Hello,

We build small control boxes and need our own push-in terminal block, one pole and one level, to join two wires. It snaps onto a 15 mm top-hat rail to IEC 60715 (15 wide, 5.5 high, 1 mm thick, trough 10.5 outside). Space is short: at most 40 mm long and 40 mm high from the panel, and no more than 6 g.

Wires run from 0.25 to 4 mm², usually 2.5, with insulation up to 4 mm, stripped 11 to 12 mm. They come from the front. Solid and ferruled ends go in by hand. Fine strands, and release, may need a 3.5 x 0.5 screwdriver, with at most 25 N and without touching live metal. The same tool must free the block from the rail. A 2.5 mm² wire must hold against 50 N, with the block staying on the rail.

Ratings to IEC 60947-7-1: 800 V, 24 A, 8 kV impulse, pollution degree 3, and 300 A for one second. The drop may be 3.2 mV at 2.4 A, the rise 45 K at 24 A. Parts see up to 105 °C, plastics must be V-0, and a closed row must be IP20.

Our jumper comb links neighbours: pitch 5.2 mm, pins 0.8 x 2, back 4.1 wide. A 2 mm test probe must reach live metal. We will draw the end plate and markers to suit you.

We need 2,000,000 a year, as a cheap everyday article. We are plastics moulders and metal stampers. Our mould slides cannot run at a slant, and we have no labour for finishing pieces by hand.

Regards

**Design reasoning**

**What the brief fixes**

- The comb sets the width at 5.2 mm.
- 8 kV in pollution degree 3 asks for 8 mm of clearance. 800 V asks for 10 mm of creepage, with a resin of CTI 600.
- A 50 N pull on the left wire also levers the block about the right edge of the rail. Along the wire's lean the lever is about 16.4 mm, and the left lip is 14.6 mm away: 50 x 16.4 / 14.6 = 56 N on whatever holds that lip.
- At 105 °C polyamide creeps, so no contact force should depend on it.

**Decisions**

1. **Wire and release stand in line.** A 4.5 mm funnel and a 3.7 mm button side by side need 8.2 mm, and the pitch is 5.2. So the comb slot lies near the middle, then on each side a button, then a funnel. The wires lean outward by 14 degrees.

2. **A button, not a bare screwdriver hole.** A blade in an open hole would have to push the live spring itself. A plastic button keeps it off. The head is 3.0 x 3.7 mm, with a groove for the blade. A sloping shoulder stops it after 2.5 mm, where the spring is by estimate only just short of its proof stress.

3. **One deep housing and a small cover.** Two full shells with 0.6 mm walls leave 4.0 mm inside, which gives 4 mm insulation no play. The housing therefore has a closed back, 0.6 mm thick behind the deepest side pockets and 0.5 mm behind the funnels, and the next block closes its open side. The funnels break through that side in a slit.
   No cover at all also fails. Across the open face, a wire's end would be about 7.5 mm from the rail. A cover over the wire pockets has a tongue 1.4 mm high, and the path round it is 7.5 + 2 x 1.4 = 10.3 mm.

4. **The bar carries the springs' reaction.** With holes pierced in a flat bar, the wire and the spring's other end would each have only an edge 0.8 mm high to bear on. Separate metal cages would add two pieces and two contact joints. Instead, collars are drawn down from the bar itself. The wire is pressed on the outer wall, which leans 14 degrees, and the spring's tail rests on the inner wall. The force closes through copper.

5. **Copper for 24 A.** The bar is 28.4 x 4.5 x 0.8 mm, or 3.6 mm². Its narrowest place is beside the jumper spring's hole: (4.5 - 1.35) x 0.8 = 2.5 mm², as much as the usual wire. Copper resistance is about 0.0172 x 0.026 / 3.3 = 0.14 milliohm, before the contacts. At 300 A the narrowest place carries 120 A/mm² and warms by about 80 K at most in a second from cold.

6. **A clamp that tightens under pull.** Each clamp spring is stainless strip 1.4310 (301), 0.3 mm thick and 3.9 mm wide, with inside radii of 1.2 mm, four thicknesses. Its 2.6 mm tongue passes the 2.8 mm opening. The leg points down and outward, so a pull on the wire drags it toward the wall. I estimate 2 N empty and 7 N on 2.5 mm². Friction alone will not hold 50 N; the sharp edge has to bite.

7. **The comb's pin gets its own spring.** A U-shaped strip hooks into the bar and presses the pin on the wall of a small middle collar. The shaft's foot, 1.0 x 2.2 mm, guides the pin. Two pads narrow the slot to 4.0 mm and grip the comb's 4.1 mm back.

8. **The rail latch is part of the housing.** A separate sliding foot would mean another 2,000,000 pieces and one more step. A fixed hook reaches 1.5 mm under the right lip. A sprung loop reaches 0.85 mm under the left one and stays bent by 0.2 mm, which takes up the play. A rigid finger, 0.1 mm from the lip, locates the rail. A pocket at the outer end takes the screwdriver.

9. **Upright slides shape the funnel.** No slide can lean, so the funnel's inner wall stands upright and its outer wall takes the slope. One slide from above then forms funnels, button channels, test port and comb shaft.

**Making the pieces**

- **Housing, PA6 V0:** injection moulded, opening across the width, with 0.5 degree of draft on most walls. A second slide from below forms the gap behind the finger. Thick places are cored from the back.
- **Cover, PA6 V0:** two-plate mould. Pins and tongue lie along the pull and carry 0.25 mm a side of extra stock at the root, which melts in the ultrasonic weld.
- **Button, PBT-GF30 V0:** the mould parts along the stem so that the barb draws, and a slide over the head forms the blade's groove. The gate sits 0.5 mm below the sliding flank, so its stub needs no trimming.
- **Current bar, copper ETP:** blanked, drawn and ironed in four stages, trimmed, pierced, tumbled and tinned. The long collar walls come down to 0.55 mm.
- **Springs:** stamped, formed and stress relieved. The main bends are formed 4 degrees wider than fitted, for preload. The order must state a proof stress of at least 1,900 MPa.
- **Bought:** only the zinc-plated rail, which the user has.

**Assembly**

1. Lay the housing down, open side up.
2. Push both buttons in from the top until their barbs snap under the ledges.
3. Hook the clamp springs into the bar from above and the jumper spring from below.
4. Hold the buttons up and push this set in sideways.
5. Weld the cover on.
6. Stroke the buttons; test continuity and insulation.
7. The user hooks the block on the rail's right lip and rocks it down until the latch snaps.

**Check against the brief**

- **Pitch, length, height:** met, at 5.2, 36.5 and 36.3 mm against 5.2, 40 and 40.
- **Mass, 6 g:** about 5 g by estimate; to be weighed.
- **Rail:** fits at nominal size, with 15.1 mm for its width of 15. The widest rail that IEC 60715 allows must be checked against this, and the finger set back if need be.
- **Wire sizes, insulation and stripped length:** the opening is 2.8 mm wide and the open clamp gives about 2.9 mm by estimate; to be tested at both ends of the range.
- **Pushing in by hand:** not shown; the force for solid and ferruled ends must be worked out and tested.
- **50 N on the wire:** to be tested, since it depends on the edge biting.
- **Block staying on the rail:** not met by estimate, and the weakest point. At about 60 N I estimate local peaks of 70 to 95 MPa in the latch's neck, the resin's limit when dry; conditioned, as the latch needs it, polyamide 6 yields at about 45 MPa. The latch as drawn hangs on that neck alone, so a tug on a wire could take a live block off the rail. Before release the housing must take the pull off the neck, and the hold must be tested at 56 N in conditioned resin.
- **Tool force, 25 N:** about 17 N on the button and 14 N on the latch by estimate; to be tested. The latch strains about 3% and needs conditioned polyamide.
- **No live metal under the tool:** met by the button: the gap beside its head is 0.4 mm at most, and the blade is 0.5 mm thick.
- **800 V and 8 kV:** distances to the rail met, at about 10.3 mm against 10 and 8, provided the resin is ordered with CTI 600; the impulse is to be tested.
- **24 A, drop and rise:** about 1 mV at 2.4 A by estimate; both to be tested.
- **300 A for one second:** the bar's heating is modest; the contacts are to be tested.
- **105 °C:** to be tested.
- **V-0:** not shown yet. The resins are V-0 grades, but the rating depends on thickness, so the order must state it for the thinnest wall, about 0.4 mm between button and funnel.
- **IP20:** to be tested, and only for a row closed by its end plate.
- **Comb:** fits by size. The pin force, about 13 N, is to be tested.
- **Probe:** met; the port is 2.18 mm at its narrowest and ends on the left clamp spring.
- **Slides and hand finishing:** no slide leans, and the button's gate is sunk. The gates of housing and cover aren't in the model yet; they must need no trimming either.
- **Cost and 2,000,000 a year:** not costed; cavities, cycle times and price must be worked out before tooling.

Three further risks stay open. At full stroke the clamp spring comes to about 1,890 MPa, just under its proof stress, and slightly thicker strip would pass it. The spring must be reshaped for a lower stress, and its life needs a test. The collars' long walls thin by 31%, so the drawing stages need a try-out for cracks. The button's stiff stem must tilt and flex by 0.5 mm to snap in, once, at assembly, so its strain must be worked out and this needs a try-out.

design.py (build123d, millimetres) builds the pieces and their assembly, and ends with product, the parts list, where each made piece names the folder of its shop programs. Its other words: bodies: what moves as one, the first standing still; joins: how the copies of a body hold; joints: a tree, each at 0 in the pose drawn; flexible: thin and springy; stops: copies that meet at the end of a range; followers: pushed along until they touch; order: each copy with the way it comes from, and how far; show: about six seconds of the product at work; stands: false if it is held, hung or bolted down; mounted: what a wall, door or bench holds; set: formed after fitting; limbs: a latch, tab or flap that bends as part of its piece; yearly: how many are made in a year; spec: the ratings, loads, sizes and flows of such a product; turn: leaves its place by turning; tools: tool points with their payload.

FILE: design.py
"""Miniature push-in feed-through terminal block with buttons: 2.5 mm2, 800 V, 24 A."""
from functools import cache
from math import radians, tan

from build123d import *


# The open side lies at y = 0. An outline is a list of corners: (x, z) or (x, z, radius).
WIDTH, TOP, DECK, END_X = 5.2, 36.3, 31.0, 17.3
DRAFT = 0.5
DEPTH = 4.6  # of the pockets, down to the closed back
WIRE_DEPTH = 4.0  # of the pockets for the wires' ends
MID = WIDTH / 2  # middle plane of collars, springs, buttons and jumper shaft
HANDS = (-1, 1)

# Rail and foot: IEC 60715 TH 15
RAIL_W, RAIL_H, RAIL_T, RAIL_R, TROUGH = 15, 5.5, 1, 0.3, 10.5
LIP_X, LIP_Z = RAIL_W / 2, RAIL_H - RAIL_T
HOOK_Z, CATCH = LIP_Z - 0.1, 0.85  # top of hook and latch, and how far the latch reaches under the lip
GRIP = 0.2  # the relaxed latch is drawn so far into the lip, and presses the rail into the fixed hook
FOOT_POCKET_DEPTH, LATCH_Y, FINGER_T = 2.0, 1.9, 1.0
LATCH_NARROWS_X, LATCH_NARROWS_Z = -14.8, 11.2

# Current bar, about the middle of its underside. Its drawn collars carry the current past the openings: 2.5 mm2 at least
BAR_L, BAR_W, BAR_T, BAR_Y, BAR_Z = 28.4, 4.5, 0.8, 2.3, 18.45
LEAN = 14  # of the wires
SLOPE = tan(radians(LEAN))
COLLAR_R, WINDOW_W = 0.25, 2.8
COLLAR_T, END_T = 0.55, 0.95  # in the draw the long walls are ironed and the end walls thicken
REAR_X, WALL_X = 6.5, 13.75
RIDGE_DEPTH, RIDGE_H, RIDGE_L = 4.9, 0.12, 0.5  # the contact ridge at the foot of that wall
RIDGE_X, RIDGE_Z = WALL_X - RIDGE_DEPTH * SLOPE - RIDGE_H, BAR_T - RIDGE_DEPTH
WIRE_OPENING = [(REAR_X, BAR_T), (REAR_X, -6), (RIDGE_X, -6), (RIDGE_X, RIDGE_Z),
                (RIDGE_X + RIDGE_H + RIDGE_L * SLOPE, RIDGE_Z + RIDGE_L), (WALL_X, BAR_T)]
REAR_H, WALL_H = 2.75, 4.7
WIRE_COLLAR = [(REAR_X - END_T, 0), (REAR_X - END_T, -REAR_H), *[(WALL_X + END_T + (z - BAR_T) * SLOPE, z) for z in (-WALL_H, 0)]]
SOCKET_X0, SOCKET_X1, SOCKET_W, SOCKET_H = 0.2, 2.2, 2.2, 0.9  # the middle collar, for a comb's pin of 0.8 x 2
SOCKET_OPENING = [(SOCKET_X0, BAR_T), (SOCKET_X0, -6), (SOCKET_X1, -6), (SOCKET_X1, BAR_T)]
SOCKET_COLLAR = [(SOCKET_X0 - BAR_T, 0), (SOCKET_X0 - BAR_T, -SOCKET_H), (SOCKET_X1 + BAR_T, -SOCKET_H), (SOCKET_X1 + BAR_T, 0)]
ANCHOR_X, ANCHOR_L, ANCHOR_W = -3.45, 0.9, 1.35  # the hole that the jumper spring hooks into

# Springs: strip EN 10151 1.4310 +C1900, stress relieved, proof stress 1900 MPa at least.
# A row of a path: a straight, then a bend's angle and inside radius
STRIP_T = 0.3
STRIP_R = 4 * STRIP_T  # the least that hard strip bends round
CLAMP_X, CLAMP_Z, CLAMP_TILT = 6.1, 23.55, 20  # centre of the bend, and the lean of the spring's own axes
CLAMP_W, CLAMP_TONGUE, CLAMP_HEADING = 3.9, 2.6, 25
CLAMP_PATH = [(0.4, 45, STRIP_R), (3.65, 28, STRIP_R),  # hook and tail, on the collar's rear wall
              (3.4, -206, STRIP_R), (1.5, 42, STRIP_R), (0.7, 0, 0),
              (0.9, 41, STRIP_R), (0.85, -70, STRIP_R), (0.95, 34, STRIP_R), (0.55, 0, 0)]  # the tongue, with a step for the button
JUMPER_X, JUMPER_Z, JUMPER_W, JUMPER_TONGUE, JUMPER_HEADING = -0.6, 15.45, 3.4, 1.2, -55
JUMPER_PATH = [(0.4, -35, STRIP_R), (0.6, 14, STRIP_R), (3.2, 152, 1.8), (2.5, 0, 0), (0.5, 44, STRIP_R), (1.45, 0, 0)]
CLAMP_FREE, JUMPER_FREE = 4, 4  # degrees that the main bends stand wider open before they are fitted

# Buttons, about the middle of the head's top
BUTTON_X, BUTTON_W, PLAY, STROKE = 9.3, 3.7, 0.1, 2.5
HEAD_L, HOLLOW_R, HOLLOW_DEPTH, TOE_W = 3.0, 3.0, 0.45, 2.2
GROOVE_W, GROOVE_DEPTH, DISH_D = 0.8, 0.6, 1.7  # for an ISO 2380 blade, 3.5 x 0.5
GATE_Z, GATE_RECESS, GATE_DEPTH = -2.3, 1.4, 0.5  # the gate's vestige stays below the sliding flank
# The stem tilts and flexes to snap its barb under the ledge, before the springs are fitted
STEM_BACK, NECK, LEDGE, BARB = -1.05, -0.15, -0.1, 0.4  # the barb slides on the chamber's wall
STEM = [(-HEAD_L / 2, 0), (HEAD_L / 2, 0), (HEAD_L / 2, -0.5), (NECK, NECK - 2), (NECK, -6), (BARB, -6), (BARB, -8.4),
        (STEM_BACK, -8.4), (STEM_BACK, -4.3), (-HEAD_L / 2, -3.7)]
TOE = [(STEM_BACK, -8), (BARB, -8), (BARB, -10.75, 0.35), (-0.2, -10.75, 0.35), (STEM_BACK, -9.5)]
SHOULDER = [(2, -STROKE), (0.2, -1.8 - STROKE), (LEDGE, -5.8), (LEDGE, -7), (2, -7)]  # ends the stroke and leads the barb in

# Openings of the housing
FUNNEL_X, FUNNEL_Y, FUNNEL_Z, FUNNEL_D, SLIT_W, SLIT_L = 13.85, 2.45, 29.6, 4.5, 2.4, 5.9
# Sections of a funnel: z, inner and outer x, middle y, width, corner radius. With the open clamp it passes gauges A3 and B3 of IEC 60947-1.
# Its inner wall stands upright, so that the core draws with the top slide
FUNNEL = [(32, 10.9, 16.65, FUNNEL_Y, 4.5, 2.2), (24.3, 10.98, 15.45, FUNNEL_Y, 4.35, 2.1),
          (BAR_Z + BAR_T, 11.03, WALL_X, MID, WINDOW_W, 1.2)]
PORT_X, PORT_D, PORT_DEPTH, WELL_X, WELL_W = -5.6, 2.3, 6.3, -4.2, 4.1  # a 2 mm probe touches the left clamp spring
COMB_X, COMB_Z, COMB_W, COMB_GUIDE_Z, RELIEF_Z = 1.8, 29.05, 4.2, 22.2, 20.3
PEG_HOLES, PEG_D, PEG_DEPTH = [(COMB_X - 4.35, 32.3), (COMB_X + 4.35, 32.3), (-15.9, 14.2), (15.9, 12.55)], 1.3, 3.8
RIB_Z, RIB_PITCH = 17.5, 2.05

# Cover
COVER_Y, COVER_T, PAD_H = 0.1, 0.6, 0.1
LUGS, NOTCH_AT, NOTCH_D = [(-6.5, -3.6, 0), (3, 6.5, 0)], (-2.7, 18.25), 1.9
END_LUGS = [(-14.05, -13.1, -PAD_H), (13.1, 14.05, -PAD_H)]  # the ledges under the bar's ends, on the cover so that the collars pass
PINS, PIN_D, PIN_L, SEAM_H = [(-4.25, 16), (4.25, 16)], 1.2, 2.5, 1.4  # pins and tongue as welded
SHEAR, WELD_DEPTH = 0.25, 0.6  # ultrasonic shear joint: as moulded, their roots are so much too thick on each side

# The housing's rim, clockwise from the jumper slot
TOWER = [(COMB_X + COMB_W / 2, COMB_Z, 0.3), (3.95, 30.8), (4.3, 34.1, 0.3), (7.05, 35.3), (7.05, 35.7), (6.65, 35.8, 0.15), (6.65, TOP, 0.25)]
RIGHT_FLANK = [(7.7, TOP, 0.5), (8.05, 34.4), (8.6, DECK)]
END = [(11.2, DECK), (17.2, 29.5, 0.5), (17.2, 28.2), (17.1, 28), (17.75, 25.9, 0.8), (17.65, 25.25, 0.4), (17.05, 25.25),
       (16.85, 25.4), (16.1, 25.4, 0.25), (16.1, 24.6), (16.4, 24.4), (16.4, 21.8), (16.1, 21.6), (16.1, 20.8, 0.25),
       (16.85, 20.8), (17.05, 20.95), (17.65, 20.95, 0.4), (17.75, 20.3, 0.8), (END_X, 18.3)]
FOOT = [(END_X, 10.45), (17.75, 10.05, 0.4), (17.75, 5.35, 1.7), (6, -0.3, 0.9), (6, HOOK_Z - 0.3, 0.5), (LIP_X - 0.6, HOOK_Z),
        (LIP_X, HOOK_Z), (LIP_X, RAIL_H), (-5.9, RAIL_H), (-5.9, 6.85, 0.4), (-4, 8.2), (-4, 9.9), (-3.6, 10.45, 0.6)]
LATCH = [(-4.25, 11.95, 0.3), (GRIP - LIP_X, 5.9, 1.5), (GRIP - LIP_X, HOOK_Z, 0.25), (GRIP + CATCH - LIP_X, HOOK_Z, 0.1),
         (GRIP + CATCH - LIP_X, 0.3, 2.5), (-18.3, 0.3, 0.6), (-18.8, 4.2, 0.4), (-16.8, 4.2, 1.2), (-16.85, 6.1), (-17.4, 8.5, 14),
         (-17.05, 12.1), (-END_X, 12.6), (-END_X, 13.3), (-18.15, 14.15, 0.4), (-END_X, 14.85)]
LEFT_FLANK = [(-7.3, DECK), (WELL_X, 33), (WELL_X, TOP, 0.5)]

# The latch is a sprung loop; a rigid finger stands in front of it, beside the rail's lip
LATCH_EYE = [(-16.05, 12.7, 0.25), (-16.5, 8.5, 14), (-15.4, 3.7, 8), (-15.35, 1.1, 0.5), (-7.15, 1, 1.75), (-7.15, 3.3, 0.5),
             (-9.2, 3.4, 0.9), (-9.2, 5.6, 1), (-7.8, 7.8, 2), (-5.5, 11.65, 0.2), (-6, 11.95, 0.2),
             (-8.8, 8.7), (-10.55, 6, 0.3), (-11.1, 6.55, 1), (-13, 9.95, 0.7), (-15.5, 9.95, 1.7), (-15.5, 12.7, 0.25)]
LATCH_ZONE = [(-15, -1), (-6.1, -1), (-6.1, 7), (-4.3, 9), (-4.3, 11.3), (-6.1, 11.3), (-8, 8.6), (-9.7, 5.4), (-15, 5)]
FINGER = [(-11.1, 6.55), (-8.9, 4.3, 0.4), (-LIP_X - 0.15, 5.1), (-LIP_X - PLAY, 6, 1), (-8.15, 7.5, 2), (-8.15, 8.45, 0.5), (-11.1, 8.45)]
TOOL_POCKET = [(-18.5, 4.4), (-17.95, 4.1, 0.3), (-17, 2.55, 0.15), (-17.45, 2.2, 0.4), (-17.4, 1.25, 0.5), (-16.2, 1.25, 0.55),
               (-16.25, 3.6, 8), (-17, 6.3), (-18.5, 6.3)]
EASED_EDGES = [[(0, -0.5), (0.25, -0.5), (0, 6.5)], [(0, 34.5), (0.4, TOP + 0.2), (0, TOP + 0.2)]]  # (y, z) at foot and lips

# Pockets and small features of the housing
FINGER_POCKET = [(-9.25, 8.5, 0.5), (-7.9, 8.5), (-7.9, 9.5), (-9.3, 9.5), (-10.1, 10.05, 0.8), (-11.45, 9.3, 1), (-10.4, 7.3, 2), (-9.1, 6.2, 0.3)]
RIB_GROOVE = [(-4.2, 8.5), (-3, 8.5), (-3, 9.5), (-4.2, 9.5)]  # for the end plate's rib
FOOT_POCKET = [(-3.15, 10.15, 0.3), (-3.15, 7.8, 0.6), (-4.1, 7.1, 0.25), (-4.1, 6.6, 0.25), (9.25, 6.6, 1.2), (9.25, 3.8, 0.4),
               (7.75, 2.9, 0.45), (7.75, 1.85, 0.45), (16.45, 6.1, 0.3), (16.45, 11.1, 0.6), (15.5, 11.1, 0.6), (14.7, 10.15, 0.5)]
RECESS = [(-14.8, 17.8, 1.2), (-14.8, 11.05, 0.4), (-7.7, 11.05, 0.3), (-6.7, 12.35, 0.4), (-3.9, 12.35, 1), (-3.25, 11.05, 0.3),
          (14.8, 11.05, 0.4), (14.8, 17.8, 1.2), (13.1, 17.8), (13.1, 18.6), (-13.1, 18.6), (-13.1, 17.8)]
CHAMBER_MOUTH = [(4.4, 19), (4.4, 25.5, 1.8), (6.6, 25.5), (7.3, 24.9), (7.3, 19)]
# Behind its mouth the chamber backs the spring's bend against a pull on the wire
CHAMBER = [(4.5, 19), (4.5, 25.25, 1.65), (6.9, 25.25), (7.3, 25), (9.75, 25), (9.75, 20.8), (11.9, 19.85), (11.9, 19)]
POST = [(-0.8, 0.75, 0.7), (1.3, 0.75, 0.7), (0.2, -2.3, 0.3)]  # about the centre of the bend, which floats clear of it with a wire in
END_NOTCH = [(15.55, 20), (15.55, 23.4, 0.25), (13.5, 20.4, 0.2), (15, 20.3)]  # shallow in front of the funnel
END_POCKET = [(16.5, 19.65), (15.55, 20.55), (14.9, 20.55), (14.9, 17.9), (15.4, 17.6)]
END_POCKETS = [END_POCKET + [(15.4, floor), (16.5, floor)] for floor in (15.55, 13.9)]
SQUARE_POCKET = [(4.7, 27.8, 0.2), (4.7, 25.4, 0.2), (5.7, 26, 2), (6.7, 26, 0.2), (6.7, 27.8, 0.2)]
DEEP_POCKET = [(-4, 27.8), (-4, 21.35), (-1.25, 21.35, 0.2), (-1.25, 27.8, 0.2)]
SHALLOW_POCKET = [(-6.5, 30.05, 0.2), (-6.5, 25.95, 0.2), (-5.4, 25.95), (-3.8, 24.35), (-3.8, 27.8), (-4.45, 27.8, 0.2), (-4.45, 30.05, 0.2)]
STEP = [(-4, 20.15), (-2.1, 20.15), (-2.1, 21.55), (-4, 21.55)]
SLOT_X, SLOT_FLOOR, SLOT_ROOF = BAR_L / 2 + 0.15, BAR_Z - 0.05, BAR_Z + BAR_T + 0.15
BAR_SLOT = [(-SLOT_X, SLOT_ROOF), (-SLOT_X, SLOT_FLOOR), (SLOT_X, SLOT_FLOOR), (SLOT_X, SLOT_ROOF),
            (2.8, SLOT_ROOF), (2.8, RELIEF_Z), (0, RELIEF_Z), (0, SLOT_ROOF), (-2.1, SLOT_ROOF), (-2.1, RELIEF_Z), (-4, RELIEF_Z), (-4, SLOT_ROOF)]
BAR_LEAD_IN = [(-14.4, 18.2), (14.4, 18.2), (14.4, 19.8), (-14.4, 19.8)]
MARKER_SEAT = [(4.05, 32.95), (4.4, 33.5, 0.5), (6, 34, 2), (6.8, 33.9, 0.2), (6.8, 34.6, 0.2), (6.2, 35.25), (4.05, 35.25)]
COMB_PAD = [(4.1, 28.6), (4.1, 31), (3.8, 30.4), (3.8, 28.6)]  # grips the comb, without an undercut
COLLAR_POCKET = [(5.45, 18.6), (5.45, 15.65), (13.4, 13.65), (14.3, 17.2), (14.3, 18.6)]  # carries the collar's rim and backs the contact wall
WIRE_POCKET = [(5.6, 16), (5.6, 14.05, 0.3), (7.5, 14.05), (8.4, 12.9, 0.4), (12.4, 12.9, 0.3), (12.6, 16)]
CRADLE = [(-3.8, 18.6), (-2.55, 13, 2.1), (2.6, 13, 0.5), (3.15, 18.6)]
CRADLE_POST = [(-1.6, 14.05, 0.8), (0.4, 14.05, 0.8), (-1, 18.1, 0.5), (-2.3, 18.1, 0.5)]
# Blind pockets in the back core out thick places
TOWER_POCKET = [(4.8, 28.6, 0.3), (6.7, 28.6, 0.3), (6.7, 31, 0.3), (4.8, 31, 0.3)]
STOP_POCKET = [(-12.5, 10.3, 0.3), (-10.6, 6.9, 0.4), (-8.5, 10.3, 0.3)]
BAND_POCKETS = [[(-14.7, 11, 0.3), (-8.2, 11, 0.3), (-8.2, 12.2, 0.3), (-14.7, 12.2, 0.3)],
                [(-2.6, 11, 0.3), (14.2, 11, 0.3), (14.2, 12.2, 0.3), (7, 12.2), (3.7, 14.3, 0.3), (3.7, 12.2), (-2.6, 12.2, 0.3)]]
PART_DEPTH_POCKETS = [(BAR_LEAD_IN, 0.6), (RECESS, COVER_Y + COVER_T), (SHALLOW_POCKET, 0.7), (STEP, 0.15), (TOOL_POCKET, 4.2),
                      (RIB_GROOVE, FINGER_T), (FINGER_POCKET, FINGER_T), (FOOT_POCKET, FOOT_POCKET_DEPTH)]
PAIRED_POCKETS = [(CHAMBER_MOUTH, 0.6), (CHAMBER, DEPTH), (COLLAR_POCKET, DEPTH), (WIRE_POCKET, WIRE_DEPTH), (END_NOTCH, 0.7)]

# The cover closes the wire pockets and keeps the contact set in
COVER = [(-14.35, 17.5, 1), (-14.35, 11.35, 0.5), (-7.6, 11.35, 0.4), (-6.75, 12.55, 0.5), (-3.8, 12.55, 1.2), (-3.15, 11.35),
         (14.35, 11.35, 0.5), (14.35, 17.5, 1)]
PAD = [(6.5, 17.5), (6.5, 16.3, 0.5), (14.35, 16.3), COVER[-1]]
# Its tongue closes the seam, so that the creepage path from a wire's end to the rail is over 10 mm
SEAM = [(-13.9, 11.7), (-7.75, 11.7), (-6.9, 12.85), (-3.65, 12.85), (-3, 11.7), (13.9, 11.7),
        (13.9, 12.3), (-2.65, 12.3), (-3.3, 13.45), (-7.2, 13.45), (-8.05, 12.3), (-13.9, 12.3)]
BELOW = (Align.CENTER, Align.CENTER, Align.MAX)


def flipped(rows, about=0):
    """The mirror image of a run of corners, in reverse order."""
    return [(2 * about - x, *rest) for x, *rest in reversed(rows)]


def ribs(count):
    return [(END_X + out, RIB_Z - k * RIB_PITCH + up, radius) for k in range(count)
            for out, up, radius in ((0, 0.35, 0), (0.55, 0, 0.12), (0, -0.35, 0))]


def outline(rows):
    """A face from corners and their radii."""
    with BuildLine(mode=Mode.PRIVATE) as edge:
        FilletPolyline([row[:2] for row in rows], radius=[row[2] if len(row) > 2 else 0 for row in rows], close=True)
    face = Face(edge.wire())
    return face if face.normal_at().Z > 0 else -face


def side(y=0.0):
    """The plane parallel to the open side, y behind it."""
    return Plane.XZ.offset(-y)


def drafted(rows, start, end):
    """An outline drawn from y = start to y = end, narrowing by the draft."""
    with BuildPart(mode=Mode.PRIVATE) as prism:
        with BuildSketch(side(start)):
            add(outline(rows))
        extrude(amount=start - end)
        draft(prism.faces().sort_by(Axis.Y)[1:-1], Plane((0, start, 0), z_dir=(0, end - start, 0)), DRAFT)
    return prism.part


def place(hand, x, y, z, lean=0):
    """A place at the right (1) or, turned round, at the left (-1) end, leaning outward."""
    return Location((hand * x, y, z), (0, 0, 90 - 90 * hand)) * Rot(0, lean, 0)


@cache
def side_reliefs():
    """The latch narrows to pass behind the finger; foot and tower lips are eased."""
    with BuildPart() as relief:
        with BuildSketch(side()):
            add(outline(LATCH_ZONE))
        extrude(amount=-LATCH_Y)
        split(bisect_by=Plane((LATCH_NARROWS_X, 0, 0), z_dir=(tan(radians(30)), -1, 0)))
        split(bisect_by=Plane((0, 0, LATCH_NARROWS_Z), z_dir=(0, -1, -tan(radians(24)))))
        with BuildSketch(Plane.YZ):
            add([outline(rows) for rows in EASED_EDGES])
        extrude(amount=END_X + 3, both=True)
    return relief.part


@cache
def side_pockets():
    """All that is hollowed from the open side."""
    with BuildPart() as hollow:
        for rows in (flipped(END_POCKETS[0]), END_POCKETS[1], BAR_SLOT, CRADLE, SQUARE_POCKET, DEEP_POCKET,
                     MARKER_SEAT, flipped(MARKER_SEAT, COMB_X)):
            add(drafted(rows, 0, DEPTH))
        for rows, depth in PAIRED_POCKETS:
            add([drafted(rows, 0, depth), drafted(flipped(rows), 0, depth)])
        for rows, depth in (*PART_DEPTH_POCKETS, (SEAM, COVER_Y + COVER_T + SEAM_H + PLAY)):
            add(drafted(rows, 0, depth))
        with BuildSketch(side()), Locations(*PINS):  # for the cover's pins
            Circle(PIN_D / 2)
        extrude(amount=-PEG_DEPTH)
        with Locations(side()), Locations(*PEG_HOLES):  # for the end plate's pegs
            Cone(PEG_D / 2 - 0.05, PEG_D / 2, PEG_DEPTH, align=BELOW)
            Cone(PEG_D / 2 - 0.05, PEG_D / 2 + 0.3, 0.7, align=BELOW)
        with BuildSketch(side()), Locations(*[Location((hand * FUNNEL_X, FUNNEL_Z), -hand * LEAN) for hand in HANDS]):
            with Locations((0, (1.2 - SLIT_L) / 2)):  # where the funnels break through the side
                RectangleRounded(SLIT_W, SLIT_L + 1.2, 0.6)
        extrude(amount=-FUNNEL_Y)

        # A post with a tapered end stays standing in the bend of each spring
        clamp_post = [(CLAMP_X + x, CLAMP_Z + z, radius) for x, z, radius in POST]
        for rows, front in ((clamp_post, 0.7), (flipped(clamp_post), 0.7), (CRADLE_POST, 1.2)):
            post = drafted(rows, DEPTH, front)
            add(post, mode=Mode.SUBTRACT)
            extrude(post.faces().sort_by(Axis.Y)[0], amount=0.45, taper=25, mode=Mode.SUBTRACT)
    return hollow.part


def head_plan(play=0.0):
    """The button's head from above, hollow on the side of the funnel."""
    with BuildSketch(mode=Mode.PRIVATE) as plan:
        Rectangle(HEAD_L + 2 * play, BUTTON_W + 2 * play)
        with Locations((HEAD_L / 2 - HOLLOW_DEPTH + HOLLOW_R, 0)):
            Circle(HOLLOW_R - play, mode=Mode.SUBTRACT)
        corners = plan.vertices().group_by(Axis.Y)
        fillet(corners[0] + corners[-1], 0.2 + play)
    return plan.sketch


@cache
def top_openings():
    """Button channels, test port with its well, and the shaft for the jumper comb."""
    with BuildPart() as channel:
        with BuildSketch(Plane.XY.offset(7)):
            add(head_plan(2 * PLAY))
        extrude(amount=-13.2, taper=DRAFT)
        with BuildSketch(Plane.XZ):
            add(outline(SHOULDER))
        extrude(amount=WIDTH, both=True, mode=Mode.SUBTRACT)
    with BuildPart() as hollow:
        add([place(hand, BUTTON_X, MID, DECK) * channel.part for hand in HANDS])
        with BuildSketch(Plane.XY.offset(DECK)), Locations((WELL_X, WIDTH / 2)):
            RectangleRounded(4, WELL_W, 0.7, align=(Align.MAX, Align.CENTER))
        extrude(amount=7, taper=-DRAFT)
        with Locations((PORT_X, WIDTH / 2, DECK)):
            Cone(PORT_D / 2 - 0.06, PORT_D / 2, PORT_DEPTH, align=BELOW)
            Cone(PORT_D / 2 - 0.06, PORT_D / 2 + 0.15, 0.25, align=BELOW)
        shaft_top = COMB_Z + 0.35
        with BuildSketch(Plane.XY.offset(shaft_top)), Locations((COMB_X, MID)):
            RectangleRounded(COMB_W - 0.15, COMB_W - 0.1, 0.6)
        shaft = extrude(amount=COMB_GUIDE_Z - shaft_top, taper=3)
        add(shaft.faces().sort_by(Axis.Z)[0])
        with BuildSketch(Plane.XY.offset(RELIEF_Z - PLAY)), Locations((COMB_X, MID)):  # leads the pin into its collar
            RectangleRounded(1, SOCKET_W, 0.1)
        loft()
    return hollow.part


@cache
def funnels():
    """The wire entries: a chamfered mouth, room for the insulation, and a taper to the collar."""
    with BuildPart() as funnel:
        for z, inner, outer, y, width, radius in FUNNEL:
            with BuildSketch(Plane.XY.offset(z)), Locations(((inner + outer) / 2, y)):
                RectangleRounded(outer - inner, width, radius)
        loft(ruled=True)
        with Locations(place(1, FUNNEL_X, FUNNEL_Y, FUNNEL_Z, LEAN)):
            Cone(FUNNEL_D / 2 - 1, FUNNEL_D / 2 + 1, 2)
        mirror(about=Plane.YZ)
    return funnel.part


def make_housing():
    rim = TOWER + RIGHT_FLANK + END + ribs(3) + FOOT + LATCH + flipped(END + ribs(2)) + LEFT_FLANK + flipped(TOWER, COMB_X)
    with BuildPart() as housing:
        add(drafted(rim, 0, WIDTH))
        add(drafted(LATCH_EYE, WIDTH, 0), mode=Mode.SUBTRACT)
        add(side_reliefs(), mode=Mode.SUBTRACT)
        add(drafted(FINGER, 0, FINGER_T))
        add([drafted(rows, WIDTH, WIDTH - FOOT_POCKET_DEPTH) for rows in (FOOT_POCKET, *BAND_POCKETS)], mode=Mode.SUBTRACT)
        add([drafted(rows, WIDTH, LATCH_Y) for rows in (TOWER_POCKET, flipped(TOWER_POCKET, COMB_X), STOP_POCKET)], mode=Mode.SUBTRACT)
        add(side_pockets(), mode=Mode.SUBTRACT)
        add(top_openings(), mode=Mode.SUBTRACT)
        add(funnels(), mode=Mode.SUBTRACT)
        with BuildSketch(side(MID)):
            add([outline(COMB_PAD), outline(flipped(COMB_PAD, COMB_X))])
        extrude(amount=WIDTH / 4, both=True)
    return housing.part


def make_cover(welded=True):
    """As moulded, pins and tongue have a slim pilot on a thick root; the weld melts the root into the room round the pilot."""
    steps = [(0, PIN_L, SEAM_H)] if welded else [(SHEAR, WELD_DEPTH, WELD_DEPTH), (-PLAY / 2, PIN_L - 0.4, SEAM_H - 0.4)]
    with BuildPart() as cover:
        with BuildSketch(side()):
            add(outline(COVER))
        extrude(amount=-COVER_T)
        with BuildSketch(side()):
            add([outline(PAD), outline(flipped(PAD))])
        extrude(amount=PAD_H)
        for start, end, face in LUGS + END_LUGS:  # they carry the bar's front edge
            with BuildSketch(Plane.YZ.offset(start)):
                add(outline([(face, 17), (COVER_T, 17), (COVER_T, SLOT_FLOOR), (face + 0.15, SLOT_FLOOR), (face, 17.8)]))
            extrude(amount=end - start)
        with BuildSketch(side()), Locations(NOTCH_AT):
            SlotOverall(2 * NOTCH_D, NOTCH_D, rotation=90)
        extrude(amount=-COVER_T, mode=Mode.SUBTRACT)
        with BuildSketch(side(COVER_T)):  # room for the collars
            add([outline(COLLAR_POCKET), outline(flipped(COLLAR_POCKET))])
        extrude(amount=PAD_H, mode=Mode.SUBTRACT)
        for grow, pin_length, tongue_height in steps:
            with BuildSketch(side(COVER_T)), Locations(*PINS):
                Circle(PIN_D / 2 + grow)
            extrude(amount=-pin_length)
            with BuildSketch(side(COVER_T)):
                add(outline(SEAM))
                offset(amount=grow, kind=Kind.INTERSECTION)
            extrude(amount=-tongue_height)
    return cover.part


def make_button():
    with BuildPart() as button:
        with BuildSketch(Plane.XZ):
            add(outline(STEM))
        extrude(amount=BUTTON_W / 2, both=True)
        with BuildSketch():
            add(head_plan())
        extrude(amount=-10, taper=DRAFT, mode=Mode.INTERSECT)
        fillet(button.faces().sort_by(Axis.Z)[-1].edges(), 0.1)
        with BuildSketch(Plane.XZ):
            add(outline(TOE))
        extrude(amount=TOE_W / 2, both=True)
        with BuildSketch(Plane.XZ):
            Trapezoid(GROOVE_W, GROOVE_DEPTH, 78, rotation=180, align=(Align.CENTER, Align.MIN))
        extrude(amount=BUTTON_W, both=True, mode=Mode.SUBTRACT)
        Cone(DISH_D / 2 - 0.25, DISH_D / 2, GROOVE_DEPTH - 0.1, align=BELOW, mode=Mode.SUBTRACT)
        with Locations((0, BUTTON_W / 2, GATE_Z)):
            Box(HEAD_L, 2 * GATE_DEPTH, GATE_RECESS, mode=Mode.SUBTRACT)
    return button.part


def centre_line(heading, path, thickness):
    """The straights and arcs of a bent strip, about the centre of its largest bend."""
    at, runs = Vector(), []
    with BuildLine(mode=Mode.PRIVATE):
        for length, angle, radius in path:
            runs.append(PolarLine(at, length, heading).edge())
            if angle:
                runs.append(JernArc(runs[-1] @ 1, runs[-1] % 1, radius + thickness / 2, angle).edge())
            at, heading = runs[-1] @ 1, heading + angle
    centre = ShapeList(runs).filter_by(GeomType.CIRCLE).sort_by(SortBy.LENGTH)[-1].arc_center
    return [run.translate(-centre) for run in runs]


def leaf_spring(heading, path, thickness, width, tongue, wide):
    """A bent strip with a narrow tongue at each end; wide picks the runs of full width."""
    runs = centre_line(heading, path, thickness)
    with BuildPart() as spring:
        for edges, across in ((runs, tongue), (runs[wide], width)):
            with BuildSketch(Plane.XZ):
                trace(edges, thickness)
            extrude(amount=across / 2, both=True)
    return spring.part


# The clamp spring is braced between the two end walls of its collar, so no plastic carries the contact force:
# 2 N shut, 7 N on 2.5 mm2. A pull draws the sharp edge into the wire and raises that force
CLAMP_STRIP = (CLAMP_HEADING, CLAMP_PATH, STRIP_T, CLAMP_W, CLAMP_TONGUE, slice(3, 9))
JUMPER_STRIP = (JUMPER_HEADING, JUMPER_PATH, STRIP_T, JUMPER_W, JUMPER_TONGUE, slice(4, 7))


def make_clamp_spring():
    return leaf_spring(*CLAMP_STRIP)


def make_jumper_spring():
    return leaf_spring(*JUMPER_STRIP)


def collars(wire, socket, outside=False):
    """The openings of the three collars, or their outsides, from their side views."""
    with BuildPart(mode=Mode.PRIVATE) as drawn:
        for rows, width, wall in ((wire, WINDOW_W, COLLAR_T), (flipped(wire), WINDOW_W, COLLAR_T), (socket, SOCKET_W, BAR_T)):
            with BuildSketch(Plane.XZ):
                add(outline(rows))
            extrude(amount=width / 2 + wall * outside, both=True)
        fillet(drawn.edges().filter_by(lambda edge: abs((edge % 0).Z) > 0.5), COLLAR_R + COLLAR_T * outside)
    return drawn.part


def make_current_bar():
    with BuildPart() as bar:
        with BuildSketch() as plan, Locations((0, BAR_Y - MID)):
            Rectangle(BAR_L, BAR_W)
        extrude(amount=BAR_T)
        add(collars(WIRE_COLLAR, SOCKET_COLLAR, outside=True))
        extrude(plan.sketch, amount=WALL_H + 1, both=True, mode=Mode.INTERSECT)
        add(collars(WIRE_OPENING, SOCKET_OPENING), mode=Mode.SUBTRACT)
        fillet(bar.faces().sort_by(Axis.Z)[-1].inner_wires().edges(), 0.2)
        with BuildSketch(), Locations((ANCHOR_X + ANCHOR_L / 2, 0)):
            RectangleRounded(ANCHOR_L, ANCHOR_W, 0.1)
        extrude(amount=BAR_T, mode=Mode.SUBTRACT)
    return bar.part


def make_rail():
    half = [(TROUGH / 2, 0, RAIL_R + RAIL_T), (TROUGH / 2, LIP_Z, RAIL_R), (LIP_X, LIP_Z), (LIP_X, RAIL_H),
            (TROUGH / 2 - RAIL_T, RAIL_H, RAIL_R + RAIL_T), (TROUGH / 2 - RAIL_T, RAIL_T, RAIL_R)]
    with BuildPart() as rail:
        with BuildSketch(side()):
            add(outline(half + flipped(half)))
        extrude(amount=-WIDTH)
    return rail.part


def clamp_place(hand):
    return place(hand, CLAMP_X, MID, CLAMP_Z, -CLAMP_TILT)


if __name__ == "__main__":
    button, clamp_spring = make_button(), make_clamp_spring()
    assembly = Compound(children=[
        Location() * make_housing(),  # Housing-1
        Location((0, MID, BAR_Z)) * make_current_bar(),  # Current bar-1
        *[clamp_place(hand) * clamp_spring for hand in HANDS],  # Clamp spring
        Location((JUMPER_X, MID, JUMPER_Z)) * make_jumper_spring(),  # Jumper spring-1
        *[place(hand, BUTTON_X, MID, DECK) * button for hand in HANDS],  # Button
        Location((0, COVER_Y, 0)) * make_cover(),  # Cover-1
        Location() * make_rail(),  # Rail-1
    ])

ENDS = [("left", 1, -1), ("right", 2, 1)]
SWING_X, SWING_Z, LEG_SWING = 5.8, 23.2, 26
product = {
    "name": "Miniature push-in DIN rail terminal block",
    "yearly": 2000000,
    "pieces": {
        "Housing": {"folder": "housing", "material": "PA6 V0", "finish": "#aeb3b1 plastic"},
        "Cover": {"folder": "cover", "material": "PA6 V0", "finish": "#aeb3b1 plastic", "set": True},
        "Button": {"folder": "button", "material": "PBT-GF30 V0", "finish": "#ff6a26 plastic"},
        "Current bar": {"folder": "current_bar", "material": "copper ETP", "finish": "tin"},
        "Clamp spring": {"folder": "clamp_spring", "material": "stainless spring steel 301", "finish": "stainless steel", "flexible": True},
        "Jumper spring": {"folder": "jumper_spring", "material": "stainless spring steel 301", "finish": "stainless steel", "flexible": True},
        "Rail": {"bought": "mounting rail IEC 60715 TH 15 x 5.5", "material": "steel DC01", "finish": "zinc steel"},
    },
    "bodies": {"block": ["Housing-1"], "left button": ["Button-1"], "right button": ["Button-2"]},
    "joins": [["Cover-1", "Housing-1", "weld"],  # ultrasonic
              ["Housing-1", "Rail-1", "snap"],  # the latch grips the lip, and a screwdriver springs it open; a row's end stops are left off
              ["Button-1", "Housing-1", "snap"], ["Button-2", "Housing-1", "snap"]],
    "joints": [{"name": f"{end} button", "type": "slide", "on": "block", "moves": f"{end} button",
                "at": [hand * BUTTON_X, MID, DECK], "axis": [0, 0, -1], "range": [0, STROKE]} for end, _, hand in ENDS],
    "stops": [{"joint": f"{end} button", "at": at, "between": [f"Button-{n}", "Housing-1"]} for end, n, _ in ENDS for at in (0, STROKE)],
    "limbs": [{"name": f"{end} clamp", "of": f"Clamp spring-{n}", "box": [[0, -2.5, -10], [6, 2.5, 2]],
               "at": [hand * SWING_X, MID, SWING_Z], "axis": [0, hand, 0], "range": [0, LEG_SWING]} for end, n, hand in ENDS],
    "followers": [{"joint": f"{end} clamp", "between": [f"Clamp spring-{n}", f"Button-{n}"], "toward": -1} for end, n, _ in ENDS],
    "order": [
        {"put": ["Housing-1"]},
        {"put": ["Button-1", "Button-2"], "from": [0, 0, 1], "travel": 16},
        {"group": "contact set", "steps": [
            {"put": ["Current bar-1"]},
            {"put": ["Clamp spring-1", "Clamp spring-2"], "from": [0, 0, 1], "travel": 6},
            {"put": ["Jumper spring-1"], "from": [0, 0, -1], "travel": 7}]},
        {"put": ["@contact set"], "from": [0, -1, 0], "travel": 10},
        {"put": ["Cover-1"], "from": [0, -1, 0], "travel": 8},
        # The rail stands still in use: the block is hooked on its right lip and rocked down
        {"put": ["Rail-1"], "turn": {"at": [LIP_X, 0, 3], "axis": [0, -1, 0], "angle": 21}, "path": [[-1.5, 0, -0.5], [0, 0, -8]]},
    ],
    "show": [{"move": {f"{end} button": STROKE * down, f"{end} clamp": LEG_SWING * down}, "seconds": 1.5} for end, _, _ in ENDS for down in (1, 0)],
    "stands": False,
    "mounted": ["Rail-1"],
    "spec": {"size": [36.5, WIDTH, TOP], "grams": 5, "volts": 800, "amps": 24, "hz": 50, "ka": 0.3, "bil_kv": 8, "watts_lost": 0.77,
             "ip": 20,  # only in a row that an end plate closes: the open side is bare
             "mates": [["Housing-1", "DIN foot 15"], ["Rail-1", "DIN rail 15"]],  # IEC 60715 TH 15
             "swap": {"pull": [0, 0, 1], "grip": "Housing-1", "release": "latch", "live": False, "tools": True}},
}
